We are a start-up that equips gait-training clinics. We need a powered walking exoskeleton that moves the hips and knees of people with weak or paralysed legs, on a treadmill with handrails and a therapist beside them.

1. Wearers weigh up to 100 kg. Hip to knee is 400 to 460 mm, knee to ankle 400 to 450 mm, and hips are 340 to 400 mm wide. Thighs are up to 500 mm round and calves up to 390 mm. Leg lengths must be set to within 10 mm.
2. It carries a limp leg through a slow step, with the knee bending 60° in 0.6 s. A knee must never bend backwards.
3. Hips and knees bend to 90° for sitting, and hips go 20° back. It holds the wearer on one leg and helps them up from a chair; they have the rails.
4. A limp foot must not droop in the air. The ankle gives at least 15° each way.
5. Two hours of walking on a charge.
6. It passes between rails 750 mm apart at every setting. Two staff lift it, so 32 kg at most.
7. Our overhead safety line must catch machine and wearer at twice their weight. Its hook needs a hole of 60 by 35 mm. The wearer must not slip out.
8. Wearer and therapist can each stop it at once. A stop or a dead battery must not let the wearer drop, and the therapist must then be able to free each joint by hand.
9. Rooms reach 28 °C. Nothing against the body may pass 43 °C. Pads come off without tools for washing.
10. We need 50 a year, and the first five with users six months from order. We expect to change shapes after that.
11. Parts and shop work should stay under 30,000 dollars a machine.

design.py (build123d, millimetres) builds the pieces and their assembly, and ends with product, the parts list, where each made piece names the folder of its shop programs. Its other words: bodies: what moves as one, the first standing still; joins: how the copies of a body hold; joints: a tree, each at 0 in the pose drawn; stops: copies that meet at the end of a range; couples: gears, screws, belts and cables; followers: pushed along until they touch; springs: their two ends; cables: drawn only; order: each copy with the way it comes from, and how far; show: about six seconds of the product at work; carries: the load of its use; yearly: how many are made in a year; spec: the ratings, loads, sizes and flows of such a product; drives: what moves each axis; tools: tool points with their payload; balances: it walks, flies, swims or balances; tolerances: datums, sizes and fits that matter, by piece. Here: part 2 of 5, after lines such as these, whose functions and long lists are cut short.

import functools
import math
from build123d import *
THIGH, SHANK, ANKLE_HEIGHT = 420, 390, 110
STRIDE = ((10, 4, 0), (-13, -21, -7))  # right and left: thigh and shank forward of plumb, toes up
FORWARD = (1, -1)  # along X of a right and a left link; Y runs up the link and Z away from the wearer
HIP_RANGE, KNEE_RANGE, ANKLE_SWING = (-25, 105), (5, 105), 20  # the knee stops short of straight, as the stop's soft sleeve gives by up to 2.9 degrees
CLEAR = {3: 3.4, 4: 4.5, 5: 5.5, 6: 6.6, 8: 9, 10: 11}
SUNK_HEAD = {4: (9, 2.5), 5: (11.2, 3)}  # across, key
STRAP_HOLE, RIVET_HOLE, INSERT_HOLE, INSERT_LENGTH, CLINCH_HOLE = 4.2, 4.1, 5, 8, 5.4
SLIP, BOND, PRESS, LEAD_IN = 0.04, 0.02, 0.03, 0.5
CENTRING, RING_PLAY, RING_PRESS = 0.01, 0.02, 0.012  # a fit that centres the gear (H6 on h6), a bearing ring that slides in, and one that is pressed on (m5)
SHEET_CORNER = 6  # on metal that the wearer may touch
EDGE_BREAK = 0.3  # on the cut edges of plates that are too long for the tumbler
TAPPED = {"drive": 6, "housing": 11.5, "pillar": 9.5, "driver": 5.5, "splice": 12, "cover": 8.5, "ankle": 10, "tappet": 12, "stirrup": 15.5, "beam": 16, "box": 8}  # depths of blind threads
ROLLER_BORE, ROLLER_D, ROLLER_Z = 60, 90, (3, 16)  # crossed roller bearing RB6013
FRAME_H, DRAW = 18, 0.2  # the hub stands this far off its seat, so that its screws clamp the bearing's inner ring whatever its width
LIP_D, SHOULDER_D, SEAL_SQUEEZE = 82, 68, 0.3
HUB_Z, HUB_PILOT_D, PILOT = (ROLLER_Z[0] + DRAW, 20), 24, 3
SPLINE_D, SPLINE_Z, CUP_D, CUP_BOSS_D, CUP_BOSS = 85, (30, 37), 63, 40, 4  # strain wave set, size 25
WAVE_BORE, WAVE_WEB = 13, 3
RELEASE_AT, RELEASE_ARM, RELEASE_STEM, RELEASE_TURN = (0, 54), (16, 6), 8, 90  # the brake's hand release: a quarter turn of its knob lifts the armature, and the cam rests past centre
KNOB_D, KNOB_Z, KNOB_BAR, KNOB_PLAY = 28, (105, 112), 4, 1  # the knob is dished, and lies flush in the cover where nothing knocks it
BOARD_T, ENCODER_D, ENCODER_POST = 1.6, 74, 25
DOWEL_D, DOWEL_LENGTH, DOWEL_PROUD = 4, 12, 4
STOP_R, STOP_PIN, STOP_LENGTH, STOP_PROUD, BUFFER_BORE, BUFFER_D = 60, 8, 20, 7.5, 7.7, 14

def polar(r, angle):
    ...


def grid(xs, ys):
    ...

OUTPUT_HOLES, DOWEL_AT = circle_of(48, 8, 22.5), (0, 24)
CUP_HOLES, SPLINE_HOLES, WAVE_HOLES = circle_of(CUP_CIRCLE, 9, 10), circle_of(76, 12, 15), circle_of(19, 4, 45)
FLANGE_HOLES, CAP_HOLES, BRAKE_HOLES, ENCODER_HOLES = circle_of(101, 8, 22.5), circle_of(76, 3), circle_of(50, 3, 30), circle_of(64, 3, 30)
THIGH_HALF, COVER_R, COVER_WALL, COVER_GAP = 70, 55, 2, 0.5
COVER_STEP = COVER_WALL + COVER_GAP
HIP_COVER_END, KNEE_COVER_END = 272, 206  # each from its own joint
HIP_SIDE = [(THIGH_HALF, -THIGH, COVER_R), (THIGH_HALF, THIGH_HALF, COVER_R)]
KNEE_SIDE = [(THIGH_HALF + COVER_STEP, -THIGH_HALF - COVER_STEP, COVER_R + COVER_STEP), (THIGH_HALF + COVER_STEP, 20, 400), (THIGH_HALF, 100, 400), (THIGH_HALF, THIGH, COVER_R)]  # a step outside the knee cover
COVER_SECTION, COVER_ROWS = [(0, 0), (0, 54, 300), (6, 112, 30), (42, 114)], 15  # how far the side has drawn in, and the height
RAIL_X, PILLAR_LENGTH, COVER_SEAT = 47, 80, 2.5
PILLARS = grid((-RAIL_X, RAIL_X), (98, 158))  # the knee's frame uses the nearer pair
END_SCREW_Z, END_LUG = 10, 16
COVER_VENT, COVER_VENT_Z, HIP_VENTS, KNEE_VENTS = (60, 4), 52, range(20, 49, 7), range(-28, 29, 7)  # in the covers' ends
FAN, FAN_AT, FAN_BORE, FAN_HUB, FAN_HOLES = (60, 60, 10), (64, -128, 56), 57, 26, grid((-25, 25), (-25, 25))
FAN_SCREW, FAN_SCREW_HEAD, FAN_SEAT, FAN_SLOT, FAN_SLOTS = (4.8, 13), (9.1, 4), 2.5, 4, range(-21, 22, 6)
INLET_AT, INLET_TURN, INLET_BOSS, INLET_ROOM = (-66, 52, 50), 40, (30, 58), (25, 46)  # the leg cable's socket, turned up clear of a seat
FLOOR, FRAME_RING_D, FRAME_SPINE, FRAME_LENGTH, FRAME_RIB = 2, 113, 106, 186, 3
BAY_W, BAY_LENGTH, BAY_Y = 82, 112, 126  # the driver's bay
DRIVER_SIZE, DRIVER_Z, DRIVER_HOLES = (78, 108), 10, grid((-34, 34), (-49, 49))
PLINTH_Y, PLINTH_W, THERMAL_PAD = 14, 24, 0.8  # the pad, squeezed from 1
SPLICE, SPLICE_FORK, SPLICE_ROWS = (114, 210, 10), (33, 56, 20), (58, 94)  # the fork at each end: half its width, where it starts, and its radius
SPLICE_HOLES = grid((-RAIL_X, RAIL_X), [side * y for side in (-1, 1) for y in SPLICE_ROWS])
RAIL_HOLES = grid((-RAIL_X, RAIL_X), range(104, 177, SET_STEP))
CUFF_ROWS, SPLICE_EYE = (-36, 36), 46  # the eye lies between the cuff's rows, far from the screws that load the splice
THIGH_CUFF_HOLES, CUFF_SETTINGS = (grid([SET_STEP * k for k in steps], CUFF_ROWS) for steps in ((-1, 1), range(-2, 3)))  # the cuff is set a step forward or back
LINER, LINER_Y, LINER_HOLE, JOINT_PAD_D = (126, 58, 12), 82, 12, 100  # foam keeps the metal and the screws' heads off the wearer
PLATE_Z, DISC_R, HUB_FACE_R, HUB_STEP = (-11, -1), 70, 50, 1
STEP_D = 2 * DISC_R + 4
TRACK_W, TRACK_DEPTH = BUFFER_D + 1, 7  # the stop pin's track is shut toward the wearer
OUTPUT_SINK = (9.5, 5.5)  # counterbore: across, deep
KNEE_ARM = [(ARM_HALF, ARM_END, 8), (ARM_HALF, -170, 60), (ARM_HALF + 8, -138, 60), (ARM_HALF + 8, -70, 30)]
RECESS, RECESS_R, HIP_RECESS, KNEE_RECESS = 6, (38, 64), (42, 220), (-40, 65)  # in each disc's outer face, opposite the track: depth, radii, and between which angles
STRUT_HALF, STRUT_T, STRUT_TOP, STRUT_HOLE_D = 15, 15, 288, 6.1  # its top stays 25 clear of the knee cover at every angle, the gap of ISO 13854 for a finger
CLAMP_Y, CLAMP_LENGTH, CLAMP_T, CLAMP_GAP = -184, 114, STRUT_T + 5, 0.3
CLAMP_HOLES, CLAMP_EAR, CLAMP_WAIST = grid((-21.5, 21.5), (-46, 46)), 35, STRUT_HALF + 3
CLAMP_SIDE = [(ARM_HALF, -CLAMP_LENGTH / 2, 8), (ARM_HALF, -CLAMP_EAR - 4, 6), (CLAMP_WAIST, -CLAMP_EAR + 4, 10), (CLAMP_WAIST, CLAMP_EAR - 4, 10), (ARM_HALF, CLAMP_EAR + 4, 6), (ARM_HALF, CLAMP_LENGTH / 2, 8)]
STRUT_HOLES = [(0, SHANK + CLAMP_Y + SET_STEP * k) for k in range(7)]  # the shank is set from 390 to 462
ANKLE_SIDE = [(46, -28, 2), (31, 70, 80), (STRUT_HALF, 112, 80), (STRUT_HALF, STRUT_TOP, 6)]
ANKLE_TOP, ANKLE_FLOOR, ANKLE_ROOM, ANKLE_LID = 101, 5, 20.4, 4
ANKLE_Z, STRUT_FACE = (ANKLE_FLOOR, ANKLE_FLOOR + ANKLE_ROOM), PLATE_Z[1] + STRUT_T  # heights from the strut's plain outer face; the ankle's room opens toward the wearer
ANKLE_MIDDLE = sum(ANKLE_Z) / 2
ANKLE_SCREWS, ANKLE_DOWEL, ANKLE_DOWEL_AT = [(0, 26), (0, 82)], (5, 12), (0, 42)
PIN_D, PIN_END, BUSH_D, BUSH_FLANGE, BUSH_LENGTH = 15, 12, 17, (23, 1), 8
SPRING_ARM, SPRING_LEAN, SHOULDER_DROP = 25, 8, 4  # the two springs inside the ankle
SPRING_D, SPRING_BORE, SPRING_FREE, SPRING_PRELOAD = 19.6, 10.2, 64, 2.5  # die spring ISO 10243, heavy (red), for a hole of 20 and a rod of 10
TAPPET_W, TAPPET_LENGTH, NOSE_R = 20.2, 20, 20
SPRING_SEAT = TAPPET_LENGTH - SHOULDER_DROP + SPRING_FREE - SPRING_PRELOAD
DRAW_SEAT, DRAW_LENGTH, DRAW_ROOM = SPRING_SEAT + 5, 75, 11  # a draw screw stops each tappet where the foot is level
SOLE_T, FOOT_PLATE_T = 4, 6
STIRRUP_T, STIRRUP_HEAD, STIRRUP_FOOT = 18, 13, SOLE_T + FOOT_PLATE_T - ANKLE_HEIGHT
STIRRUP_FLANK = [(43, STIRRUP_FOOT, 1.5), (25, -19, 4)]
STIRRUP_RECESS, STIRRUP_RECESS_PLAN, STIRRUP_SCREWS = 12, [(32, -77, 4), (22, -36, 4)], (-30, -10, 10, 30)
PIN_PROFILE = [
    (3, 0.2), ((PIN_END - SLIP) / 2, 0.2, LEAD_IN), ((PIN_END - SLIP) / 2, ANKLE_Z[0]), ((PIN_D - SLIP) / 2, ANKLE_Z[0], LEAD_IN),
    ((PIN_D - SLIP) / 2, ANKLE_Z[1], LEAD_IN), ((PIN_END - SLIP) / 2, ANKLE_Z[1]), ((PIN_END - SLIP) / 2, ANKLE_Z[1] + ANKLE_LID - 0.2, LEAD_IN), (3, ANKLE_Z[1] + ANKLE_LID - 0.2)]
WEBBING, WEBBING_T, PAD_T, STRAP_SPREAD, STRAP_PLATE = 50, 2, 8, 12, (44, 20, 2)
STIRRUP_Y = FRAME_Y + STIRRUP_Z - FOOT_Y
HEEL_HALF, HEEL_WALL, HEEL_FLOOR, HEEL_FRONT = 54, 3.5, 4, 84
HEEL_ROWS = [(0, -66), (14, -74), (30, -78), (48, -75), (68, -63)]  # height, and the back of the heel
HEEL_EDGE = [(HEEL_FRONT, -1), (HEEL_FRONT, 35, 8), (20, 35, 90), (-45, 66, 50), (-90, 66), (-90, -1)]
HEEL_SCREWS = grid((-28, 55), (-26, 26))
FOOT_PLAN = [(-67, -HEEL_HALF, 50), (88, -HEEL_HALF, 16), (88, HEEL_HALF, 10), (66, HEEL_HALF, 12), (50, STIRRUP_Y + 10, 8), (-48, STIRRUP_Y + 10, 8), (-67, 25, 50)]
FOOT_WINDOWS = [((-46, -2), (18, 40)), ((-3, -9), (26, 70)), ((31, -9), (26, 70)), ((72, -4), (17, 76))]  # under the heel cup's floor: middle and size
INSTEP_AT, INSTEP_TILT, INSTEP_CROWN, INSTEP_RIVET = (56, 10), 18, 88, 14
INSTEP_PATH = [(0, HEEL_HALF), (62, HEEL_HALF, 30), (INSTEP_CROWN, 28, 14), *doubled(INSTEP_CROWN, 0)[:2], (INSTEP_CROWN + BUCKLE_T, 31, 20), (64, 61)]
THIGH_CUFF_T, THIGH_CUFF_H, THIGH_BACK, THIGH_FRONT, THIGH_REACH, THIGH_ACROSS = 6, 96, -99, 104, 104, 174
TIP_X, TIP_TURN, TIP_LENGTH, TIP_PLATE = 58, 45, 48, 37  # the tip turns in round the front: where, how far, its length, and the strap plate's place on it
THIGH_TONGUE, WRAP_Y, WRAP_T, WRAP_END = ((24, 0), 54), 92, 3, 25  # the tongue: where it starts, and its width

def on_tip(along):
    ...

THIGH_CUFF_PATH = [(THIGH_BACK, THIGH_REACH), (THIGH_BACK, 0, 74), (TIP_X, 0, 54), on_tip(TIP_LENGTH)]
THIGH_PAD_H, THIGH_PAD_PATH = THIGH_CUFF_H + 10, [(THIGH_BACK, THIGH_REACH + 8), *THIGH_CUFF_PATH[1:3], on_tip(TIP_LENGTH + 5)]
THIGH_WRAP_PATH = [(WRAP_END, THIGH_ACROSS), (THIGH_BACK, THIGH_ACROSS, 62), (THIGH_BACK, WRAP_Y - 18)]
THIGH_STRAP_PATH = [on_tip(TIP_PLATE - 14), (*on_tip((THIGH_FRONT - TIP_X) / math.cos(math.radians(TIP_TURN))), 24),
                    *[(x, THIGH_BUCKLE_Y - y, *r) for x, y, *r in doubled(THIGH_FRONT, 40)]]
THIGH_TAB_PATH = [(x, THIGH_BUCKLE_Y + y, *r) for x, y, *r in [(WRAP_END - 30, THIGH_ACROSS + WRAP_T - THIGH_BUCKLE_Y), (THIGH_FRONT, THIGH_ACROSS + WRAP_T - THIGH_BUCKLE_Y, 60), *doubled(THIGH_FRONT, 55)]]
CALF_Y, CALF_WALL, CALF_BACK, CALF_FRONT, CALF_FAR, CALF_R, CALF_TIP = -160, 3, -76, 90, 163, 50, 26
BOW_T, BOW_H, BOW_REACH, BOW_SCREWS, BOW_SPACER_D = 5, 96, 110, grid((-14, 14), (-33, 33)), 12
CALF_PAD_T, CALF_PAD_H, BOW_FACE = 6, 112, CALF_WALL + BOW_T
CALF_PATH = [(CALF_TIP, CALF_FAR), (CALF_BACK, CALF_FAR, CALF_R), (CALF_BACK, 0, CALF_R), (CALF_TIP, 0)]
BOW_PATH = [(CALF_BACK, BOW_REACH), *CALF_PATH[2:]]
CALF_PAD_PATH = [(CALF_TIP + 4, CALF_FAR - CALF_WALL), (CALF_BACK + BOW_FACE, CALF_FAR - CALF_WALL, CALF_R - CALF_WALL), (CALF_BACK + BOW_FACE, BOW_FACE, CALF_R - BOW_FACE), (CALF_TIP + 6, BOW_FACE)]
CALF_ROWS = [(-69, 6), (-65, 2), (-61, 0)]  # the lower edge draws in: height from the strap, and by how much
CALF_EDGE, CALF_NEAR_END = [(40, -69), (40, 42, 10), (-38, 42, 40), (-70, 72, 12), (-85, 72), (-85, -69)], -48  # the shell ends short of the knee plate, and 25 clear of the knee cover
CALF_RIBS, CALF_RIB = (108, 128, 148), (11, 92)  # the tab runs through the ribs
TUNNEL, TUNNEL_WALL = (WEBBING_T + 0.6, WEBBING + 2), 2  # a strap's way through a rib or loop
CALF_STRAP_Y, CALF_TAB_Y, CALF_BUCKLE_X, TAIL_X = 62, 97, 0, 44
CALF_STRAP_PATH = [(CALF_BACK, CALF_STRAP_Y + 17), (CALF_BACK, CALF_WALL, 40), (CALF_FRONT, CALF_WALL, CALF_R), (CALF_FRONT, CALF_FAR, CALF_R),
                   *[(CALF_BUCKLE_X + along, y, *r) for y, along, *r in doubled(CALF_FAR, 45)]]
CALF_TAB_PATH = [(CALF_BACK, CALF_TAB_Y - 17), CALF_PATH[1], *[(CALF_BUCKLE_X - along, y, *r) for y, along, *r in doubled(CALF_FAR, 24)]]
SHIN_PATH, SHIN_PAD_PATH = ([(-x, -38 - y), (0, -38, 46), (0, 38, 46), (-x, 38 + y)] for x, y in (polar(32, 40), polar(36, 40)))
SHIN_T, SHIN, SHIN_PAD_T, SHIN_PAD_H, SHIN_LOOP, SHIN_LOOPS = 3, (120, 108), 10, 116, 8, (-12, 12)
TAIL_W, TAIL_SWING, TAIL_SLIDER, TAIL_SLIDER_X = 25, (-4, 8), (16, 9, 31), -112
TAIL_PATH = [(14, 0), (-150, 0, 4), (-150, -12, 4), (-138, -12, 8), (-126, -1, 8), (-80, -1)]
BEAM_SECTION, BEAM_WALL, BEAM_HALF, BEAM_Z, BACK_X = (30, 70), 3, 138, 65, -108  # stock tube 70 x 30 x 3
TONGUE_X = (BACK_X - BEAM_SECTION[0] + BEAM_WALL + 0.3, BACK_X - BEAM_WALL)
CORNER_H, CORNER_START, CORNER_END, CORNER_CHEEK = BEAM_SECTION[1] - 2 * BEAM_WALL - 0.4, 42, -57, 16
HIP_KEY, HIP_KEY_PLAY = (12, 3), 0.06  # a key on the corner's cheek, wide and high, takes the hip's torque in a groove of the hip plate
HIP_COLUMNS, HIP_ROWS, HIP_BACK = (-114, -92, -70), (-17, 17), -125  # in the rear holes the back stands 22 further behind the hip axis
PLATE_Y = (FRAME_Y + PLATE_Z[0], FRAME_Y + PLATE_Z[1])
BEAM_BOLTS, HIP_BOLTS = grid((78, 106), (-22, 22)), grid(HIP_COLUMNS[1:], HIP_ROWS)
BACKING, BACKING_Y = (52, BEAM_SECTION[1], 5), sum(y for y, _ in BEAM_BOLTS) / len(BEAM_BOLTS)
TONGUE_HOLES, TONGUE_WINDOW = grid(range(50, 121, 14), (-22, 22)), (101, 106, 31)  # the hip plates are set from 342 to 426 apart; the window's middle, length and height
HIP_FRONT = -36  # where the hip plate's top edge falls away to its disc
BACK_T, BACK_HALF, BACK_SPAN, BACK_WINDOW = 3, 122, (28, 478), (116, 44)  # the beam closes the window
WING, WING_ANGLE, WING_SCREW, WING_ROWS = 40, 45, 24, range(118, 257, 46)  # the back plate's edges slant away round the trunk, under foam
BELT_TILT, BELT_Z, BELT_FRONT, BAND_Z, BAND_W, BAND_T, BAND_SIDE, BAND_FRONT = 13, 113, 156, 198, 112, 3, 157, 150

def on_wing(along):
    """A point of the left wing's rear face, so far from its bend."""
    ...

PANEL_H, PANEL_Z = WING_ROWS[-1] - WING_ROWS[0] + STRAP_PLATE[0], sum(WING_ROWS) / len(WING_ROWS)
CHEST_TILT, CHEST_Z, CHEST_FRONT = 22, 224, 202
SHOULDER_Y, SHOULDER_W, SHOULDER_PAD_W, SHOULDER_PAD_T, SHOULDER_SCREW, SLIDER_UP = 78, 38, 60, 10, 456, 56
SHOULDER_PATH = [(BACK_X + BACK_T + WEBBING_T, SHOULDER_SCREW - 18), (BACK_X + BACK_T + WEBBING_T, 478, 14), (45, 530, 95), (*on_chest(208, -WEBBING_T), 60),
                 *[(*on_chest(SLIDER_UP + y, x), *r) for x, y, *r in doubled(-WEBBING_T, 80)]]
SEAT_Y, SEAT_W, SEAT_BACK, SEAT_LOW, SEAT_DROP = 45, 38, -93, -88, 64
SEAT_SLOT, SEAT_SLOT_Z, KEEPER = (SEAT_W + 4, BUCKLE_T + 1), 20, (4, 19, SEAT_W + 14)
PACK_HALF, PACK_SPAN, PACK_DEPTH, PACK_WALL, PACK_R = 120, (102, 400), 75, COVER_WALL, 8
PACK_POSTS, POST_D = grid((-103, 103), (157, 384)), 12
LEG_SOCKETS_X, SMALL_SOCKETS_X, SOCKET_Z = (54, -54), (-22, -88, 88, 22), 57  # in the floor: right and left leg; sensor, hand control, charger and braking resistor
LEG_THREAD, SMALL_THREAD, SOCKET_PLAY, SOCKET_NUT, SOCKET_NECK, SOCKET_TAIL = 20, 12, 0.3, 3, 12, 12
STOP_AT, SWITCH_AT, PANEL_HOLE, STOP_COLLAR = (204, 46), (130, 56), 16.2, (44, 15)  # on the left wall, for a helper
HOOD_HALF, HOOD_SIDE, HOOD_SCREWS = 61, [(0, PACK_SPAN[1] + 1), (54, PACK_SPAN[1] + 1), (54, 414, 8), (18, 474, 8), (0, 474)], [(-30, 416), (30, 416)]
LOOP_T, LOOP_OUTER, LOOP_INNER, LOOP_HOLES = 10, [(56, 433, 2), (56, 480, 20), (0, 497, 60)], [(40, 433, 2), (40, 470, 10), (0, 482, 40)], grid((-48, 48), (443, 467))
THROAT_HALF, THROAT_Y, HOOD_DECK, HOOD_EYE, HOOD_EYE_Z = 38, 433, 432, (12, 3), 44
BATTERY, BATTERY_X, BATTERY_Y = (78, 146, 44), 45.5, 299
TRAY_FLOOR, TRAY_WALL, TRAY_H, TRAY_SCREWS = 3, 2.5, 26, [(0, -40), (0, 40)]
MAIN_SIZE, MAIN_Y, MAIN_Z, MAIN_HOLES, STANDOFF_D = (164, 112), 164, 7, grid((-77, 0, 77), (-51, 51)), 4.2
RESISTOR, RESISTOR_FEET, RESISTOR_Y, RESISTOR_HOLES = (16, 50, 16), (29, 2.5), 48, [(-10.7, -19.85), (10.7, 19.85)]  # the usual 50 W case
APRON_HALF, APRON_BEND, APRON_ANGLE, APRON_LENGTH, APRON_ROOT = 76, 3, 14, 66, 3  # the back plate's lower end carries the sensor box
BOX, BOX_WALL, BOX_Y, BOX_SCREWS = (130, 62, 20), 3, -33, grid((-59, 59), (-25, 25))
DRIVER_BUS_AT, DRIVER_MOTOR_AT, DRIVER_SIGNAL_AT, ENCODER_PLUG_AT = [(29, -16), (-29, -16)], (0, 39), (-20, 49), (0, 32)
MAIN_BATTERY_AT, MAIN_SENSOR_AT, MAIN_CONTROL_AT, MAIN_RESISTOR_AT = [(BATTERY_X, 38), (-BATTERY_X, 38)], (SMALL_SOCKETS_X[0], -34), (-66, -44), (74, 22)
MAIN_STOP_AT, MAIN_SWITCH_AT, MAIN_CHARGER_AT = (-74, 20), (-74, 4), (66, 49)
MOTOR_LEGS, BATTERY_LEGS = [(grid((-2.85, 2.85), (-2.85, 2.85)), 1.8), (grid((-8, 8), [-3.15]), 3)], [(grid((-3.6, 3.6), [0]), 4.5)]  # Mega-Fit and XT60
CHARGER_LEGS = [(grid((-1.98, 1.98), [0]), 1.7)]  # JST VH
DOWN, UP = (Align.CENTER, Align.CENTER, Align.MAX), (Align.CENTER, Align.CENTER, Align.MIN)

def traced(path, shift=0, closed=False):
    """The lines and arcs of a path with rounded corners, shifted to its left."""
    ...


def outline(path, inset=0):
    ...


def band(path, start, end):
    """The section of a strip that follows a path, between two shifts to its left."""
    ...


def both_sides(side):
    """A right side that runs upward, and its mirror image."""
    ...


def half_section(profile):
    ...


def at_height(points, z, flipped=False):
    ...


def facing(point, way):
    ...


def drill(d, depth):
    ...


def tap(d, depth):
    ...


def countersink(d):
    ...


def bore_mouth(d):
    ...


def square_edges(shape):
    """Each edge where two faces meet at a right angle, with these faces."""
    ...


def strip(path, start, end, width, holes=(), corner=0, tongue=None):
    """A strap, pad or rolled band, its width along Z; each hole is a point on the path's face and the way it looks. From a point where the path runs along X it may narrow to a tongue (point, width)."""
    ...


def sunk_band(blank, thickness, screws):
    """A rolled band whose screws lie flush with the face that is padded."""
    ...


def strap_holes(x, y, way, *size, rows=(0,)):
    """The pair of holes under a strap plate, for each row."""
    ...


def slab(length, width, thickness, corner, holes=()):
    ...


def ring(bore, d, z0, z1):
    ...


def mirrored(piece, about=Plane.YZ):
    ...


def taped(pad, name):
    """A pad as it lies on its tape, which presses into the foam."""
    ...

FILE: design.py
def make_wave_generator():
    web, rim = SPLINE_Z[1] - WAVE_WEB, CUP_D / 2 - 0.7
    with BuildPart() as part:
        revolve(half_section([(WAVE_BORE / 2, web), (18, web), (18, SPLINE_Z[0] + 0.5), (rim, SPLINE_Z[0] + 0.5, LEAD_IN), (rim, SPLINE_Z[1]), (WAVE_BORE / 2, SPLINE_Z[1], LEAD_IN)]))
        with Locations(*at_height(WAVE_HOLES, SPLINE_Z[1])):
            drill(CLEAR[3], WAVE_WEB)
    return part.part


def make_races(bore, d, width, share=0.32):
    """The inner and the outer ring of a bearing."""
    split, track = (bore + (d - bore) * share) / 2, (d - bore) / 10
    vee = lambda r: [(r, width / 2 - track), (r - track, width / 2), (r, width / 2 + track)]
    races = []
    for profile in ([(bore / 2, 0), (split, 0), *vee(split), (split, width), (bore / 2, width)], [(split + 0.1, 0), (d / 2, 0), (d / 2, width), (split + 0.1, width), *vee(split + 0.1)[::-1]]):
        with BuildPart() as part:
            revolve(half_section(profile))
        races.append(part.part)
    return races


def make_output_seal():
    """As it is before fitting: tight in the frame, and its lip tight on the plate's boss."""
    lip, heel, rim = SHOULDER_D / 2 - SEAL_SQUEEZE, LIP_D / 2 - 3, (LIP_D + SEAL_SQUEEZE) / 2
    with BuildPart() as part:
        revolve(half_section([(lip, 0), (rim, 0), (rim, 2.5, LEAD_IN), (heel, 2.5), (heel, 1), (lip, 1)]))
    return part.part


def make_encoder_board():
    with BuildPart() as part:
        Cylinder(ENCODER_D / 2, BOARD_T, align=UP)
        with Locations(*at_height(ENCODER_HOLES, BOARD_T)):
            drill(3.2, BOARD_T)
    return part.part


def bare_board(size, holes, *heavy):
    """Each kind of heavy socket: its places, and the holes for its legs."""
    with BuildPart() as part:
        with BuildSketch():
            RectangleRounded(*size, 3)
        extrude(amount=BOARD_T)
        with Locations(*at_height(holes, BOARD_T)):
            drill(3.2, BOARD_T)
        for sockets, legs in heavy:
            for points, d in legs:
                with Locations(*at_height(sockets, BOARD_T)), Locations(*points):
                    drill(d, BOARD_T)
    return part.part


def make_driver_board():
    return bare_board(DRIVER_SIZE, DRIVER_HOLES, ([DRIVER_MOTOR_AT], MOTOR_LEGS))


def make_main_board():
    return bare_board(MAIN_SIZE, MAIN_HOLES, (MAIN_BATTERY_AT, BATTERY_LEGS), ([MAIN_CHARGER_AT], CHARGER_LEGS))


# ================================================================ thigh
# A frame, its drive and a knee cover have their origin on the joint, and Y toward the middle of the thigh.
FRAME_ON_THIGH, BAY_ON_FRAME = (Rot(0, 0, 180), Pos(0, -THIGH)), Pos(0, BAY_Y) * Rot(0, 0, 180)
END_SCREW = facing((0, COVER_STEP - THIGH_HALF, END_SCREW_Z), (0, -1, 0))
PILLAR_TOP = FRAME_H + PILLAR_LENGTH


def frame_floor():
    with BuildSketch() as sketch:
        add(outline(both_sides(KNEE_SIDE), 2 * COVER_STEP))
        with Locations((0, FRAME_LENGTH)):
            Rectangle(THIGH, THIGH, align=(Align.CENTER, Align.MIN), mode=Mode.SUBTRACT)
        fillet(sketch.vertices().group_by(Axis.Y)[-1], SHEET_CORNER)
    return sketch.sketch


def frame_spine():
    """What stands above the frame's floor: the ring at the joint, the rails, and a lug for the cover."""
    with BuildSketch() as sketch:
        Circle(FRAME_RING_D / 2)
        Rectangle(FRAME_SPINE, FRAME_LENGTH, align=(Align.CENTER, Align.MIN))
        Rectangle(END_LUG, THIGH_HALF - COVER_STEP, align=(Align.CENTER, Align.MAX))
        fillet([v for v in sketch.vertices() if abs(math.hypot(v.X, v.Y) - FRAME_RING_D / 2) < 0.01 and abs(v.X) < FRAME_RING_D / 2 - 1], 8.5)
    return sketch.sketch


def bay(lugs=False, plinth=False):
    """A driver's bay: whole, less the lugs that carry the board, or less the plinth that cools it too."""
    with BuildSketch() as sketch:
        Rectangle(BAY_W, BAY_LENGTH)
        for x, y in DRIVER_HOLES if lugs else ():
            with Locations((x + math.copysign(5, x), y + math.copysign(5, y))):
                Rectangle(20, 20, mode=Mode.SUBTRACT)
        if plinth:
            with Locations((0, PLINTH_Y)):
                Rectangle(BAY_W, PLINTH_W, mode=Mode.SUBTRACT)
        fillet(sketch.vertices(), 4.5)
    return sketch.sketch


def frame_pockets():
    """Between the ring and the bay, on each side of the stop pin."""
    with BuildSketch() as sketch:
        Rectangle(BAY_W, BAY_Y - BAY_LENGTH / 2 - FRAME_RIB, align=(Align.CENTER, Align.MIN))
        Circle(FRAME_RING_D / 2, mode=Mode.SUBTRACT)
        Rectangle(STOP_PIN + 4 * FRAME_RIB, 2 * BAY_Y, mode=Mode.SUBTRACT)
        fillet(sketch.vertices(), 4.5)
    return sketch.sketch


def make_thigh_frame():
    with BuildPart() as part:
        extrude(frame_floor(), FLOOR, dir=(0, 0, 1))
        extrude(frame_spine(), FRAME_H)
        for plan, z in ((bay(), DRIVER_Z), (bay(lugs=True), DRIVER_Z - THERMAL_PAD), (bay(lugs=True, plinth=True), FLOOR)):
            extrude(BAY_ON_FRAME * Pos(0, 0, z) * plan, FRAME_H, dir=(0, 0, 1), mode=Mode.SUBTRACT)
        extrude(Pos(0, 0, FLOOR) * frame_pockets(), FRAME_H, dir=(0, 0, 1), mode=Mode.SUBTRACT)
        with Locations(*[BAY_ON_FRAME * p for p in at_height(DRIVER_HOLES, DRIVER_Z)]):
            tap(3, TAPPED["driver"])
        with Locations((0, 0, FRAME_H)):
            drill(LIP_D, FRAME_H)
            drill(ROLLER_D + CENTRING, FRAME_H - ROLLER_Z[0])
            bore_mouth(ROLLER_D + CENTRING)
            with Locations(*FLANGE_HOLES):
                tap(4, TAPPED["housing"])
            with Locations(*PILLARS):
                tap(4, TAPPED["pillar"])
        with Locations(*at_height([(0, STOP_R)], 0, flipped=True)):
            drill(STOP_PIN - PRESS, STOP_LENGTH - STOP_PROUD)
        with Locations(*at_height(RAIL_HOLES, 0, flipped=True)):
            tap(6, TAPPED["splice"])
        with Locations(END_SCREW):
            tap(4, TAPPED["cover"])
    return part.part


def make_thigh_splice():
    (wide, long, thick), (half, start, r) = SPLICE, SPLICE_FORK
    end = [(wide / 2, long / 2, SHEET_CORNER), (half, long / 2, SHEET_CORNER), (half, start, r)]
    with BuildPart() as part:
        extrude(outline(both_sides([*[(x, -y, r) for x, y, r in end[::-1]], *end])), thick, dir=(0, 0, 1))
        for holes, d in ((SPLICE_HOLES, CLEAR[6]), (CUFF_SETTINGS, 5), ([(0, 0)], SPLICE_EYE)):
            with Locations(*at_height(holes, thick)):
                drill(d, thick)
    return part.part


def cover_body(side, wall):
    section = Wire(traced(COVER_SECTION, -wall))
    rows = [section.position_at(k / (COVER_ROWS - 1)) for k in range(COVER_ROWS)]
    with BuildPart() as part:
        loft([Pos(0, 0, row.Y) * outline(both_sides(side), row.X) for row in rows])
    return part.part


def cover(side, inset, frame, length, pillars, vents):
    """A shell over one frame, with the seats of its screws, its vents, and a hole for the brake's release knob."""
    outer, places = cover_body(side, inset), [frame * at for at in at_height(pillars, PILLAR_TOP)]
    with BuildPart() as seats:
        with Locations(*places):
            Cylinder(7, 20, align=UP)
        add(cover_body(side, inset + COVER_WALL / 2), mode=Mode.INTERSECT)
    with BuildPart() as part:
        add(outer)
        add(cover_body(side, inset + COVER_WALL), mode=Mode.SUBTRACT)
        split(bisect_by=Plane(frame * facing((0, length, 0), (0, -1, 0))))
        add(seats.part)
        with Locations(*[at * Pos(0, 0, COVER_SEAT) for at in places]):
            Cylinder(4.75, 20, align=UP, mode=Mode.SUBTRACT)
            drill(CLEAR[4], COVER_SEAT)
        with Locations(frame * END_SCREW):
            Cylinder(5, COVER_STEP + 0.5, align=UP)
            Cylinder(CLEAR[4] / 2, 5, align=UP, mode=Mode.SUBTRACT)
        with BuildSketch(Plane(frame * Location(Plane.XZ.offset(THIGH_HALF - 25)))):
            with Locations(*[((frame * Pos(x, 0)).position.X, COVER_VENT_Z) for x in vents]):
                SlotOverall(*COVER_VENT, rotation=90)
        extrude(amount=30, mode=Mode.SUBTRACT)
        with Locations(frame * Pos(*RELEASE_AT, KNOB_Z[0])):
            Cylinder((KNOB_D + KNOB_PLAY) / 2, 20, align=UP, mode=Mode.SUBTRACT)
    return part.part


def make_knee_cover():
    return cover(KNEE_SIDE, COVER_STEP, Location(), KNEE_COVER_END, PILLARS[::2], KNEE_VENTS)


def fan_seat(forward):
    return Location(Plane((forward * FAN_AT[0], *FAN_AT[1:]), x_dir=(0, 1, 0), z_dir=(forward, 0, 0)))


@functools.cache
def make_right_hip_cover():
    inlet = Rot(0, 0, -INLET_TURN) * facing(INLET_AT, (-1, 0, 0))
    with BuildPart() as boss:
        with Locations(inlet):
            Cylinder(INLET_BOSS[0] / 2, INLET_BOSS[1], align=DOWN)
        add(cover_body(HIP_SIDE, COVER_WALL / 2), mode=Mode.SUBTRACT)
    with BuildPart() as duct:
        with BuildSketch(Plane(fan_seat(1))):
            Circle(FAN_BORE / 2 + COVER_WALL)
            with Locations(*FAN_HOLES):
                Circle(FAN_SCREW_HEAD[0] / 2 + COVER_WALL)
            Circle(FAN_BORE / 2, mode=Mode.SUBTRACT)
        extrude(amount=THIGH_HALF - FAN_AT[0])
        add(cover_body(HIP_SIDE, COVER_WALL / 2), mode=Mode.INTERSECT)
    with BuildPart() as part:
        add(cover(HIP_SIDE, 0, FRAME_ON_THIGH[0], HIP_COVER_END, PILLARS, HIP_VENTS))
        add(boss.part)
        with Locations(inlet):
            drill(LEG_THREAD + SOCKET_PLAY, COVER_WALL)
        with Locations(inlet * Pos(0, 0, -COVER_WALL)):
            drill(*INLET_ROOM)
        add(duct.part)
        with BuildSketch(Plane(fan_seat(1))):
            for x in FAN_SLOTS:
                with Locations((x, 0)):
                    SlotCenterToCenter(2 * math.sqrt((FAN_BORE / 2 - FAN_SLOT / 2 - 0.5) ** 2 - x ** 2), FAN_SLOT, rotation=90)
        extrude(amount=FAN[2], mode=Mode.SUBTRACT)
        with Locations(*[fan_seat(1) * at for at in at_height(FAN_HOLES, FAN_SEAT)]):
            Cylinder(FAN_SCREW_HEAD[0] / 2 + 0.3, FAN[2], align=UP, mode=Mode.SUBTRACT)
            drill(CLEAR[5], FAN_SEAT)
    return part.part


def make_left_hip_cover():
    return mirrored(make_right_hip_cover())


THIGH_STRAP_HOLES = strap_holes(*on_tip(TIP_PLATE), polar(1, TIP_TURN - 90))
WRAP_HOLES = strap_holes(THIGH_BACK, WRAP_Y, (-1, 0), rows=(-2 * STRAP_SPREAD, 2 * STRAP_SPREAD))
THIGH_CUFF_DRILLING = [(*hole, 4) for hole in THIGH_STRAP_HOLES + WRAP_HOLES]
THIGH_CUFF_SCREWS = [facing((x, THIGH_CUFF_T, z), (0, 1, 0)) for x, z in THIGH_CUFF_HOLES]


def make_thigh_cuff():
    return sunk_band(strip(THIGH_CUFF_PATH, 0, THIGH_CUFF_T, THIGH_CUFF_H, THIGH_CUFF_DRILLING, SHEET_CORNER, THIGH_TONGUE), THIGH_CUFF_T, THIGH_CUFF_SCREWS)


def make_thigh_pad():
    return taped(strip(THIGH_PAD_PATH, THIGH_CUFF_T, THIGH_CUFF_T + PAD_T, THIGH_PAD_H), "Thigh pad")


def make_thigh_wrap():
    return strip(THIGH_WRAP_PATH, 0, -WRAP_T, THIGH_CUFF_H, WRAP_HOLES)


def make_thigh_strap():
    return strip(THIGH_STRAP_PATH, 0, -WEBBING_T, WEBBING, THIGH_STRAP_HOLES)


def make_thigh_tab():
    return strip(THIGH_TAB_PATH, 0, WEBBING_T, WEBBING)


def make_strap_plate():
    return slab(*STRAP_PLATE, 4, [(grid((-STRAP_SPREAD, STRAP_SPREAD), [0]), CLEAR[4])])


def make_thigh_liner():
    """Its origin is the middle of the splice; the screws' heads lie deep in its holes."""
    with BuildPart() as part:
        with BuildSketch():
            with Locations((0, LINER_Y)):
                RectangleRounded(*LINER[:2], SHEET_CORNER)
            with Locations(*grid((-RAIL_X, RAIL_X), [SPLICE_ROWS[0] - LINER_HOLE / 2])):
                SlotCenterToCenter(LINER_HOLE, LINER_HOLE, rotation=90, mode=Mode.SUBTRACT)
            with Locations(*grid((-RAIL_X, RAIL_X), SPLICE_ROWS[1:])):
                Circle(LINER_HOLE / 2, mode=Mode.SUBTRACT)
        extrude(amount=LINER[2])
    return taped(part.part, "Thigh liner")


def make_joint_pad():
    with BuildPart() as part:
        Cylinder(JOINT_PAD_D / 2, PAD_T, align=UP)
    return taped(part.part, "Joint pad")


# ================================================================ output plates
def stop_track(free):
    """The stop's buffer runs free between two angles from straight down, and meets the track's ends there."""
    short = math.degrees((TRACK_W - BUFFER_D) / 2 / STOP_R)
    with BuildSketch() as sketch:
        SlotArc(Edge.make_circle(STOP_R, start_angle=free[0] - 90 + short, end_angle=free[1] - 90 - short), TRACK_W)
    return sketch.sketch


def plate_recess(span):
    with BuildSketch() as sketch:
        SlotArc(Edge.make_circle(sum(RECESS_R) / 2, start_angle=span[0], end_angle=span[1]), RECESS_R[1] - RECESS_R[0])
    return sketch.sketch


def plate_plan(arm):
    """A disc, and an arm whose flanks run into it tangentially."""
    first, last = (math.degrees(math.atan2(p[1], p[0]) + side * math.acos(DISC_R / math.hypot(*p[:2]))) for p, side in ((arm[0], -1), (arm[-1], 1)))
    rim = [polar(DISC_R, angle) for angle in (last, last + (first - last) % 360 / 2, first)]
    return Face(Wire([*traced([rim[2], *arm, rim[0]]), Edge.make_three_point_arc(*rim)]))


def output_plate(plan, free, recess):
    with BuildPart() as part:
        extrude(Pos(0, 0, PLATE_Z[0]) * plan, PLATE_Z[1] - PLATE_Z[0], dir=(0, 0, 1))
        revolve(half_section([(0, PLATE_Z[1]), (SHOULDER_D / 2, PLATE_Z[1]), (SHOULDER_D / 2, ROLLER_Z[0], LEAD_IN), (0, ROLLER_Z[0])]))
        add(ring(2 * HUB_FACE_R, STEP_D, PLATE_Z[0], PLATE_Z[0] + HUB_STEP), mode=Mode.SUBTRACT)
        extrude(Pos(0, 0, PLATE_Z[1]) * stop_track(free), TRACK_DEPTH, dir=(0, 0, -1), mode=Mode.SUBTRACT)
        extrude(Pos(0, 0, PLATE_Z[1]) * plate_recess(recess), RECESS, dir=(0, 0, -1), mode=Mode.SUBTRACT)
        with Locations((0, 0, ROLLER_Z[0])):
            drill(HUB_PILOT_D, ROLLER_Z[0] - PLATE_Z[0])
            bore_mouth(HUB_PILOT_D)
            with Locations(DOWEL_AT):
                drill(DOWEL_D + 0.05, DOWEL_PROUD + 2)
            with Locations(*OUTPUT_HOLES):
                drill(CLEAR[5], ROLLER_Z[0] - PLATE_Z[0])
        with Locations(*at_height(OUTPUT_HOLES, PLATE_Z[0], flipped=True)):
            drill(*OUTPUT_SINK)
    return part.part

HIP_PLATE_HOLES = grid(HIP_COLUMNS, [BEAM_Z + z for z in HIP_ROWS])
KNEE_TRACK = [180 + angle for angle in KNEE_RANGE]
KNEE_CLAMP_HOLES = [(x, CLAMP_Y + y) for x, y in CLAMP_HOLES]
KNEE_CUFF_HOLES = [(x, CALF_Y + z) for x, z in BOW_SCREWS]


def hip_groove(hand=1):
    with BuildSketch() as sketch:
        SlotCenterPoint((hand * (HIP_BACK + CORNER_END) / 2, BEAM_Z), (hand * (CORNER_END + 1), BEAM_Z), HIP_KEY[0])
    return sketch.sketch


@functools.cache
def make_right_hip_plate():
    top, bottom = BEAM_Z + CORNER_H / 2, BEAM_Z - CORNER_H / 2
    with BuildPart() as part:
        add(output_plate(plate_plan([(HIP_FRONT, top, 25), (HIP_BACK, top, 8), (HIP_BACK, bottom, 8)]), HIP_RANGE, HIP_RECESS))
        with Locations(*at_height(HIP_PLATE_HOLES, PLATE_Z[1])):
            drill(CLEAR[8], PLATE_Z[1] - PLATE_Z[0])
        extrude(Pos(0, 0, PLATE_Z[0]) * hip_groove(), HIP_KEY[1] + DRAW, dir=(0, 0, 1), mode=Mode.SUBTRACT)
    return part.part


def make_left_hip_plate():
    return mirrored(make_right_hip_plate())


def knee_plan():
    return plate_plan([*both_sides(KNEE_ARM)[len(KNEE_ARM):], *KNEE_ARM])


@functools.cache
def make_right_knee_plate():
    plan = knee_plan()
    with BuildPart() as part:
        add(output_plate(plan, KNEE_TRACK, KNEE_RECESS))
        chamfer([e for e in part.edges().filter_by(Plane.XY) if plan.outer_wire().distance_to(((e @ 0.5).X, (e @ 0.5).Y, 0)) < 0.01], EDGE_BREAK)
        for holes, d in ((KNEE_CLAMP_HOLES + KNEE_CUFF_HOLES, 5), ([(0, CLAMP_Y)], 6)):
            with Locations(*at_height(holes, PLATE_Z[1])):
                drill(d, PLATE_Z[1] - PLATE_Z[0])
    return part.part


def make_left_knee_plate():
    return mirrored(make_right_knee_plate())


# ================================================================ shank and ankle
CHANNEL_W, CHANNEL_DEPTH = 2 * STRUT_HALF + 0.2, STRUT_T - CLAMP_GAP
SPRING_WAYS = (Rot(0, 0, SPRING_LEAN) * Pos(SPRING_ARM, 0), Rot(0, 0, -SPRING_LEAN) * Pos(-SPRING_ARM, 0))  # Y runs up each spring


def make_shank_clamp():
    with BuildPart() as part:
        extrude(outline(both_sides(CLAMP_SIDE)), CLAMP_T, dir=(0, 0, 1))
        chamfer(part.edges().group_by(Axis.Z)[-1], 1)
        Box(CHANNEL_W, CLAMP_LENGTH, CHANNEL_DEPTH, align=UP, mode=Mode.SUBTRACT)
        with Locations((0, 0, CLAMP_T)):
            drill(CLEAR[6], CLAMP_T)
            with Locations(*CLAMP_HOLES):
                drill(CLEAR[5], CLAMP_T)
    return part.part


def ankle_room():
    """Two channels for the springs, with a slot for each draw screw, and the stirrup's swing; the walls' lower ends are its stops."""
    flank = [(Rot(0, 0, ANKLE_SWING) * Pos(x, y)).position for x, y, _ in STIRRUP_FLANK]
    with BuildSketch() as sketch:
        add(outline(both_sides([(flank[0].X, flank[0].Y), (flank[1].X, flank[1].Y), (20, STIRRUP_HEAD + 2.5)])))
        for way in SPRING_WAYS:
            with Locations(way * Pos(0, SPRING_SEAT)):
                SlotOverall(ANKLE_ROOM + 2, 6.6, align=(Align.CENTER, Align.MAX))
                SlotOverall(2 * (DRAW_SEAT - SPRING_SEAT + 4), CLEAR[6], rotation=90)
                with Locations((0, -3.3)):
                    Rectangle(ANKLE_ROOM, SPRING_SEAT + 45, align=(Align.CENTER, Align.MAX))
    return sketch.sketch


def draw_room(way):
    """The draw screw's head rises here, and a ball-ended key reaches it from above."""
    with BuildSketch() as sketch:
        with Locations(way * Pos(0, DRAW_SEAT)):
            RectangleRounded(DRAW_ROOM + 6, 6.6, 3.2, align=(Align.CENTER, Align.MIN))
            RectangleRounded(DRAW_ROOM, 21, 3.2, align=(Align.CENTER, Align.MIN))
    return sketch.sketch


def make_shank_strut():
    with BuildPart() as part:
        extrude(outline(both_sides(ANKLE_SIDE)), ANKLE_Z[1], dir=(0, 0, 1))
        with Locations((0, ANKLE_TOP, STRUT_T)):
            Box(100, STRUT_TOP, ANKLE_ROOM, align=(Align.CENTER, Align.MIN, Align.MIN), mode=Mode.SUBTRACT)
        extrude(Pos(0, 0, ANKLE_Z[0]) * ankle_room(), ANKLE_ROOM, dir=(0, 0, 1), mode=Mode.SUBTRACT)
        for way in SPRING_WAYS:
            extrude(Pos(0, 0, ANKLE_MIDDLE - DRAW_ROOM / 2) * draw_room(way), ANKLE_ROOM, dir=(0, 0, 1), mode=Mode.SUBTRACT)
        with Locations((0, 0, ANKLE_Z[0])):
            drill(PIN_END, ANKLE_FLOOR)
        with Locations((*ANKLE_DOWEL_AT, ANKLE_Z[1])):
            drill(ANKLE_DOWEL[0] - PRESS, ANKLE_DOWEL[1] - ANKLE_LID)
        with Locations(*at_height(ANKLE_SCREWS, ANKLE_Z[1])):
            tap(5, TAPPED["ankle"])
        with Locations(*at_height(STRUT_HOLES, STRUT_T)):
            drill(STRUT_HOLE_D, STRUT_T)
    return part.part


def make_ankle_cover():
    with BuildPart() as part:
        with BuildSketch():
            add(outline(both_sides(ANKLE_SIDE)))
            with Locations((0, ANKLE_TOP)):
                Rectangle(100, STRUT_TOP, align=(Align.CENTER, Align.MIN), mode=Mode.SUBTRACT)
        extrude(amount=ANKLE_LID)
        with Locations((0, 0, ANKLE_LID)):
            drill(PIN_END, ANKLE_LID)
            with Locations(ANKLE_DOWEL_AT):
                drill(ANKLE_DOWEL[0] + 0.05, ANKLE_LID)
            with Locations(*ANKLE_SCREWS):
                drill(CLEAR[5], ANKLE_LID)
    return part.part


def make_ankle_pin():
    with BuildPart() as part:
        revolve(half_section(PIN_PROFILE))
    return part.part


def make_stirrup():
    shoulder = [(SPRING_WAYS[0] * Pos(x, -SHOULDER_DROP)).position for x in (8.5, -17)]
    with BuildPart() as part:
        with BuildSketch() as plan:
            add(outline(both_sides([*STIRRUP_FLANK, (33, -10, 5), (shoulder[0].X, shoulder[0].Y, 1), (shoulder[1].X, shoulder[1].Y)])))
            Circle(STIRRUP_HEAD)
            fillet([v for v in plan.vertices() if abs(math.hypot(v.X, v.Y) - STIRRUP_HEAD) < 0.01 and v.Y < -0.5], 3.5)
        extrude(amount=STIRRUP_T / 2, both=True)
        extrude(Pos(0, 0, STIRRUP_T / 2) * outline(both_sides(STIRRUP_RECESS_PLAN)), STIRRUP_RECESS, dir=(0, 0, -1), mode=Mode.SUBTRACT)
        with Locations((0, 0, STIRRUP_T / 2)):
            drill(BUSH_D, STIRRUP_T)
        with Locations(*[facing((x, STIRRUP_FOOT, 0), (0, -1, 0)) for x in STIRRUP_SCREWS]):
            tap(6, TAPPED["stirrup"])
    return part.part


def make_tappet():
    """Its origin is the tip of its nose, and Y runs up the spring."""
    with BuildPart() as part:
        with BuildSketch():
            Rectangle(TAPPET_W, TAPPET_LENGTH, align=(Align.CENTER, Align.MIN))
            with Locations((0, NOSE_R)):
                Circle(NOSE_R, mode=Mode.INTERSECT)
        extrude(amount=TAPPET_W / 2, both=True)
        with Locations(facing((0, TAPPET_LENGTH, 0), (0, 1, 0))):
            tap(6, TAPPED["tappet"])
    return part.part


def tappet_height(turn):
    """Where a tappet stands along its channel when the shoulder under it has risen by this angle; its draw screw keeps it from following the shoulder down."""
    turn = math.radians(max(turn, 0))
    return (NOSE_R - SHOULDER_DROP) / math.cos(turn) + SPRING_ARM * math.tan(turn) - NOSE_R


def spring_length(turn):
    return SPRING_SEAT - TAPPET_LENGTH - tappet_height(turn)


ANKLE_POSE = [foot - shank for _, shank, foot in STRIDE]
SHOULDER_TURNS = [way * f * turn for f, turn in zip(FORWARD, ANKLE_POSE) for way in (1, -1)]  # right toe and heel, left heel and toe


def make_ankle_spring(k):
    return ring(SPRING_BORE, SPRING_D, 0, spring_length(SHOULDER_TURNS[k]))


def make_ankle_bush():
    with BuildPart() as part:
        revolve(half_section([(PIN_D / 2, -BUSH_LENGTH), ((BUSH_D + PRESS) / 2, -BUSH_LENGTH, 0.3), ((BUSH_D + PRESS) / 2, 0), (BUSH_FLANGE[0] / 2, 0), (BUSH_FLANGE[0] / 2, BUSH_FLANGE[1]), (PIN_D / 2, BUSH_FLANGE[1])]))
    return part.part


CALF_STRAP_HOLES, CALF_TAB_HOLES = (strap_holes(CALF_BACK, y, (-1, 0)) for y in (CALF_STRAP_Y, CALF_TAB_Y))
BOW_DRILLING = [(*hole, 4) for hole in CALF_STRAP_HOLES + CALF_TAB_HOLES]
BOW_SEATS = [facing((x, BOW_FACE, z), (0, 1, 0)) for x, z in BOW_SCREWS]


def make_calf_bow():
    return sunk_band(strip(BOW_PATH, CALF_WALL, BOW_FACE, BOW_H, BOW_DRILLING, SHEET_CORNER), BOW_T, BOW_SEATS)


def strap_loop(wide, high):
    """A rib on a face that looks along X, with a way for the strap under it."""
    with BuildPart() as part:
        with Locations((TUNNEL[0] + TUNNEL_WALL, 0)):
            Box(TUNNEL[0] + TUNNEL_WALL + 1, wide, high, align=(Align.MAX, Align.CENTER, Align.CENTER))
        chamfer(part.edges().filter_by(Axis.Y).group_by(Axis.X)[-1], TUNNEL_WALL)
        Box(2 * TUNNEL[0], wide, TUNNEL[1], mode=Mode.SUBTRACT)
    return part.part


@functools.cache
def make_right_calf_cuff():
    """The strap plates hold it on the bow; the strap runs on between the bow's spacers."""
    rib = strap_loop(*CALF_RIB)
    with BuildPart() as part:
        loft([Pos(0, 0, z) * band(CALF_PATH, inset, inset + CALF_WALL) for z, inset in CALF_ROWS], ruled=True)
        extrude(Pos(0, 0, CALF_ROWS[-1][0]) * band(CALF_PATH, 0, CALF_WALL), 140, dir=(0, 0, 1))
        extrude(Plane.XZ * outline(CALF_EDGE), 200, both=True, mode=Mode.INTERSECT)
        with Locations((CALF_NEAR_END, 0)):
            Box(200, CALF_R, 200, align=(Align.MIN, Align.CENTER, Align.CENTER), mode=Mode.SUBTRACT)
        for angle in CALF_RIBS:
            add(Pos(CALF_BACK + CALF_R, CALF_FAR - CALF_R) * Rot(0, 0, angle) * Pos(CALF_R, 0) * rib)
        with Locations(*[facing(*hole) for hole in CALF_STRAP_HOLES + CALF_TAB_HOLES]):
            drill(CLEAR[4], CALF_WALL)
    return part.part


def make_left_calf_cuff():
    return mirrored(make_right_calf_cuff(), Plane.XY)


def make_calf_pad():
    return taped(strip(CALF_PAD_PATH, 0, CALF_PAD_T, CALF_PAD_H), "Calf pad")


def make_calf_strap():
    return strip(CALF_STRAP_PATH, 0, -WEBBING_T, WEBBING, CALF_STRAP_HOLES)


def make_calf_tab():
    return strip(CALF_TAB_PATH, 0, WEBBING_T, WEBBING, CALF_TAB_HOLES)


def make_shin_guard():
    loop = strap_loop(SHIN_LOOP, TUNNEL[1] + 10)
    with BuildPart() as part:
        extrude(band(SHIN_PATH, 0, SHIN_T), SHIN[1], both=True)
        with BuildSketch(Plane.YZ):
            RectangleRounded(*SHIN, 18)
        extrude(amount=40, both=True, mode=Mode.INTERSECT)
        with Locations(*grid([0], SHIN_LOOPS)):
            add(loop)
    return part.part


def make_shin_pad():
    return taped(strip(SHIN_PAD_PATH, SHIN_T, SHIN_T + SHIN_PAD_T, SHIN_PAD_H), "Shin pad")


def make_pull_loop():
    return strip(TAIL_PATH, 0, -WEBBING_T, TAIL_W)


# ================================================================ foot
STIRRUP_HOLES = [(x, STIRRUP_Y) for x in STIRRUP_SCREWS]
INSTEP_PLANE = Pos(INSTEP_AT[0], 0, INSTEP_AT[1]) * Rot(0, INSTEP_TILT - 90, 0)  # X runs up the strap
INSTEP_RIVETS = strap_holes(INSTEP_RIVET, HEEL_HALF, (0, 1))
HALVES = (Location(), Rot(180, 0, 0))  # a strap's left half, and the same piece turned over as its right half


def foot_blank(thickness, stirrup_d, heel_d):
    """One piece serves both feet: it is turned over."""
    with BuildPart() as part:
        with BuildSketch():
            add(outline(FOOT_PLAN))
            for middle, size in FOOT_WINDOWS:
                with Locations(middle):
                    RectangleRounded(*size, 8, mode=Mode.SUBTRACT)
        extrude(amount=thickness / 2, both=True)
        for holes, d in ((STIRRUP_HOLES, stirrup_d), (HEEL_SCREWS, heel_d)):
            with Locations(*at_height(holes, thickness / 2)):
                drill(d, thickness)
    return part.part


def make_foot_plate():
    return foot_blank(FOOT_PLATE_T, CLEAR[6], 4)


def make_sole():
    return foot_blank(SOLE_T, 11.5, 6)


def make_heel_cup():
    plan = lambda back: [(HEEL_FRONT + 10, HEEL_HALF), (back, HEEL_HALF, 50), (back, -HEEL_HALF, 50), (HEEL_FRONT + 10, -HEEL_HALF)]
    with BuildPart() as room:
        loft([Pos(0, 0, z) * outline(plan(back), HEEL_WALL) for z, back in HEEL_ROWS])
        split(bisect_by=Plane.XY.offset(HEEL_FLOOR))
    with BuildPart() as part:
        loft([Pos(0, 0, z) * outline(plan(back)) for z, back in HEEL_ROWS])
        add(room.part, mode=Mode.SUBTRACT)
        extrude(Plane.XZ * outline(HEEL_EDGE), 2 * HEEL_HALF, both=True, mode=Mode.INTERSECT)
        with Locations(*at_height(HEEL_SCREWS, HEEL_FLOOR)):
            drill(CLEAR[4], HEEL_FLOOR)
            countersink(SUNK_HEAD[4][0])
        with Locations(*[INSTEP_PLANE * half * facing(*hole) * Pos(0, 0, 1) for half in HALVES for hole in INSTEP_RIVETS]):
            drill(RIVET_HOLE, HEEL_WALL + 2)
    return part.part


def make_instep_strap():
    return strip(INSTEP_PATH, 0, WEBBING_T, WEBBING, INSTEP_RIVETS)


# ================================================================ pelvis, back and harness
BELT_PLANE, BAND_PLANE = (Pos(0, 0, z) * Rot(0, BELT_TILT, 0) for z in (BELT_Z, BAND_Z))
CHEST_PLANE = Pos(0, 0, CHEST_Z) * Rot(0, -CHEST_TILT, 0)
PANEL_HOLES = strap_holes(*on_wing(WING_SCREW), polar(1, 180 - WING_ANGLE), rows=[z - PANEL_Z for z in WING_ROWS])
SHOULDER_STRAP_HOLES = strap_holes(SHOULDER_PATH[0][0], SHOULDER_SCREW, (1, 0))
BACK_PLANE = Location(Plane((BACK_X, 0, 0), x_dir=(0, -1, 0), z_dir=(-1, 0, 0)))
APRON_PLANE = Pos(0, APRON_BEND) * Rot(-APRON_ANGLE, 0, 0)
WING_HOLES = [BACK_PLANE.inverse() * Pos(0, 0, PANEL_Z) * half * facing(*hole) for half in HALVES for hole in PANEL_HOLES]
STANDOFF_HOLES = [(x, MAIN_Y + y) for x, y in MAIN_HOLES]
TRAY_HOLES = [(x, BATTERY_Y + y) for x, y in TRAY_SCREWS]
BEAM_HOLES = [(side * y, BEAM_Z + z) for side in (1, -1) for y, z in BEAM_BOLTS]
SHOULDER_HOLES = [(side * SHOULDER_Y + x, SHOULDER_SCREW) for side in (1, -1) for x in (-STRAP_SPREAD, STRAP_SPREAD)]
RESISTOR_PLACE = Pos(0, RESISTOR_Y, BEAM_SECTION[0]) * Rot(0, 0, -90)
RESISTOR_SCREWS = [facing((-BEAM_SECTION[0] / 2, -y, RESISTOR_Y - x - BEAM_Z), (-1, 0, 0)) for x, y in RESISTOR_HOLES]
BACK_DRILLING = [(BEAM_HOLES + LOOP_HOLES, CLEAR[6]), (PACK_POSTS + HOOD_SCREWS + TRAY_HOLES, CLEAR[4])]
BACK_THROAT = [(THROAT_HALF, BACK_SPAN[1], 2), (THROAT_HALF, THROAT_Y, 8)]
BOX_HOLES = [(x, BOX_Y + y) for x, y in BOX_SCREWS]


def make_pelvis_beam():
    with BuildPart() as part:
        Box(BEAM_SECTION[0], 2 * BEAM_HALF, BEAM_SECTION[1])
        Box(BEAM_SECTION[0] - 2 * BEAM_WALL, 2 * BEAM_HALF, BEAM_SECTION[1] - 2 * BEAM_WALL, mode=Mode.SUBTRACT)
        with Locations(*[facing((BEAM_SECTION[0] / 2, y, z - BEAM_Z), (1, 0, 0)) for y, z in BEAM_HOLES]):
            drill(CLEAR[6], BEAM_WALL)
        with Locations(*RESISTOR_SCREWS):
            drill(3, BEAM_WALL)
    return part.part


def make_backing_plate():
    return slab(*BACKING, 4, [([(y - BACKING_Y, z) for y, z in BEAM_BOLTS], CLEAR[6])])


CORNER_PLAN = [(TONGUE_X[0], CORNER_START, 3), (TONGUE_X[1], CORNER_START, 3), (TONGUE_X[1], PLATE_Y[0] - CORNER_CHEEK, 14), (CORNER_END, PLATE_Y[0] - CORNER_CHEEK, 5),
               (CORNER_END, PLATE_Y[0] + HIP_KEY[1]), (TONGUE_X[0], PLATE_Y[0] + HIP_KEY[1], 30)]


def tongue_window():
    with BuildSketch(Plane.YZ.offset(TONGUE_X[0])) as sketch:
        with Locations((TONGUE_WINDOW[0], 0)):
            RectangleRounded(*TONGUE_WINDOW[1:], 10)
    return sketch.sketch


def make_pelvis_corner():
    """Its tongue is bolted inside the beam, and the hip plate lies on its cheek, over the key; turned over, it is the other side's."""
    with BuildPart() as part:
        extrude(outline(CORNER_PLAN), CORNER_H / 2, both=True)
        with Locations(*[(TONGUE_X[0], PLATE_Y[0], side * (CORNER_H + HIP_KEY[0] - HIP_KEY_PLAY) / 2) for side in (1, -1)]):
            Box(CORNER_END - TONGUE_X[0], HIP_KEY[1], CORNER_H, align=(Align.MIN, Align.MIN, Align.CENTER), mode=Mode.SUBTRACT)
        with Locations(*[facing((x, PLATE_Y[0], z), (0, 1, 0)) for x, z in HIP_BOLTS]):
            drill(8, CORNER_CHEEK + 3)
        with Locations(*[facing((TONGUE_X[1], y, z), (1, 0, 0)) for y, z in TONGUE_HOLES]):
            tap(6, TAPPED["beam"])
        extrude(tongue_window(), BEAM_SECTION[0], dir=(1, 0, 0), mode=Mode.SUBTRACT)
    return part.part


def back_windows():
    with BuildSketch() as sketch:
        with Locations((0, BEAM_Z)):
            RectangleRounded(*BACK_WINDOW, 12)
        with Locations(*grid((-SEAT_Y, SEAT_Y), [SEAT_SLOT_Z])):
            RectangleRounded(*SEAT_SLOT, 1.5)
    return sketch.sketch


def bent_back_plate():
    """The plate with its windows, as it comes off the brake."""
    out, ahead = polar(WING, WING_ANGLE)
    section = [(-BACK_HALF - out, -ahead), (-BACK_HALF, 0, 2 * BACK_T), (BACK_HALF, 0, 2 * BACK_T), (BACK_HALF + out, -ahead)]
    tip = (APRON_PLANE * Pos(0, -APRON_LENGTH)).position
    with BuildPart() as part:
        extrude(Plane.XZ.offset(-BACK_SPAN[0]) * band(section, 0, -BACK_T), BACK_SPAN[1] - BACK_SPAN[0], dir=(0, 1, 0))
        extrude(Plane.YZ * band([(tip.Y, tip.Z), (APRON_BEND, 0, BACK_T), (BACK_SPAN[0], 0)], 0, -BACK_T), APRON_HALF, both=True)
        tips = [e for e in part.edges() if abs(e.length - BACK_T) < 0.001 and (e.center().Z < -ahead or e.center().Y < tip.Y + BACK_T)]
        fillet(tips, SHEET_CORNER)
        with Locations((0, THROAT_Y)):
            Box(2 * THROAT_HALF, BACK_SPAN[1], 4 * BACK_T, align=(Align.CENTER, Align.MIN, Align.CENTER), mode=Mode.SUBTRACT)
        for _, y, r in BACK_THROAT:
            fillet([e for e in part.edges().filter_by(Axis.Z) if abs(abs(e.center().X) - THROAT_HALF) + abs(e.center().Y - y) < 0.01], r)
        fillet([e for e in part.edges().filter_by(Axis.Z) if abs(abs(e.center().X) - APRON_HALF) + abs(e.center().Y - BACK_SPAN[0]) < 0.01], APRON_ROOT)
        extrude(back_windows(), BACK_T, dir=(0, 0, -1), mode=Mode.SUBTRACT)
    return part.part


def make_back_plate():
    with BuildPart() as part:
        add(bent_back_plate())
        chamfer(list(square_edges(part.part)), EDGE_BREAK)
        for holes, d in [*BACK_DRILLING, (STANDOFF_HOLES, STANDOFF_D), (SHOULDER_HOLES, CLINCH_HOLE)]:
            with Locations(*holes):
                drill(d, BACK_T)
        with Locations(*WING_HOLES):
            drill(CLINCH_HOLE, BACK_T)
        with Locations(*[APRON_PLANE * Pos(x, y) for x, y in BOX_HOLES]):
            drill(CLEAR[3], BACK_T)
    return part.part


def rounded_box(half, span, height, r, edge=0):
    with BuildPart() as part:
        with BuildSketch():
            with Locations((0, sum(span) / 2)):
                RectangleRounded(2 * half, span[1] - span[0], r)
        extrude(amount=height)
        if edge:
            fillet(part.edges().group_by(Axis.Z)[-1], edge)
    return part.part


def tub(half, span, height, r, edge):
    """A shell of the pack's wall that is open toward the back plate."""
    with BuildPart() as part:
        add(rounded_box(half, span, height, r, edge))
        add(rounded_box(half - PACK_WALL, (span[0] + PACK_WALL, span[1] - PACK_WALL), height - PACK_WALL, r - PACK_WALL, edge - PACK_WALL), mode=Mode.SUBTRACT)
    return part.part


LEG_SOCKETS, SMALL_SOCKETS = ([facing((x, PACK_SPAN[0], SOCKET_Z), (0, -1, 0)) for x in xs] for xs in (LEG_SOCKETS_X, SMALL_SOCKETS_X))
PANEL = [facing((-PACK_HALF, *at), (-1, 0, 0)) for at in (STOP_AT, SWITCH_AT)]
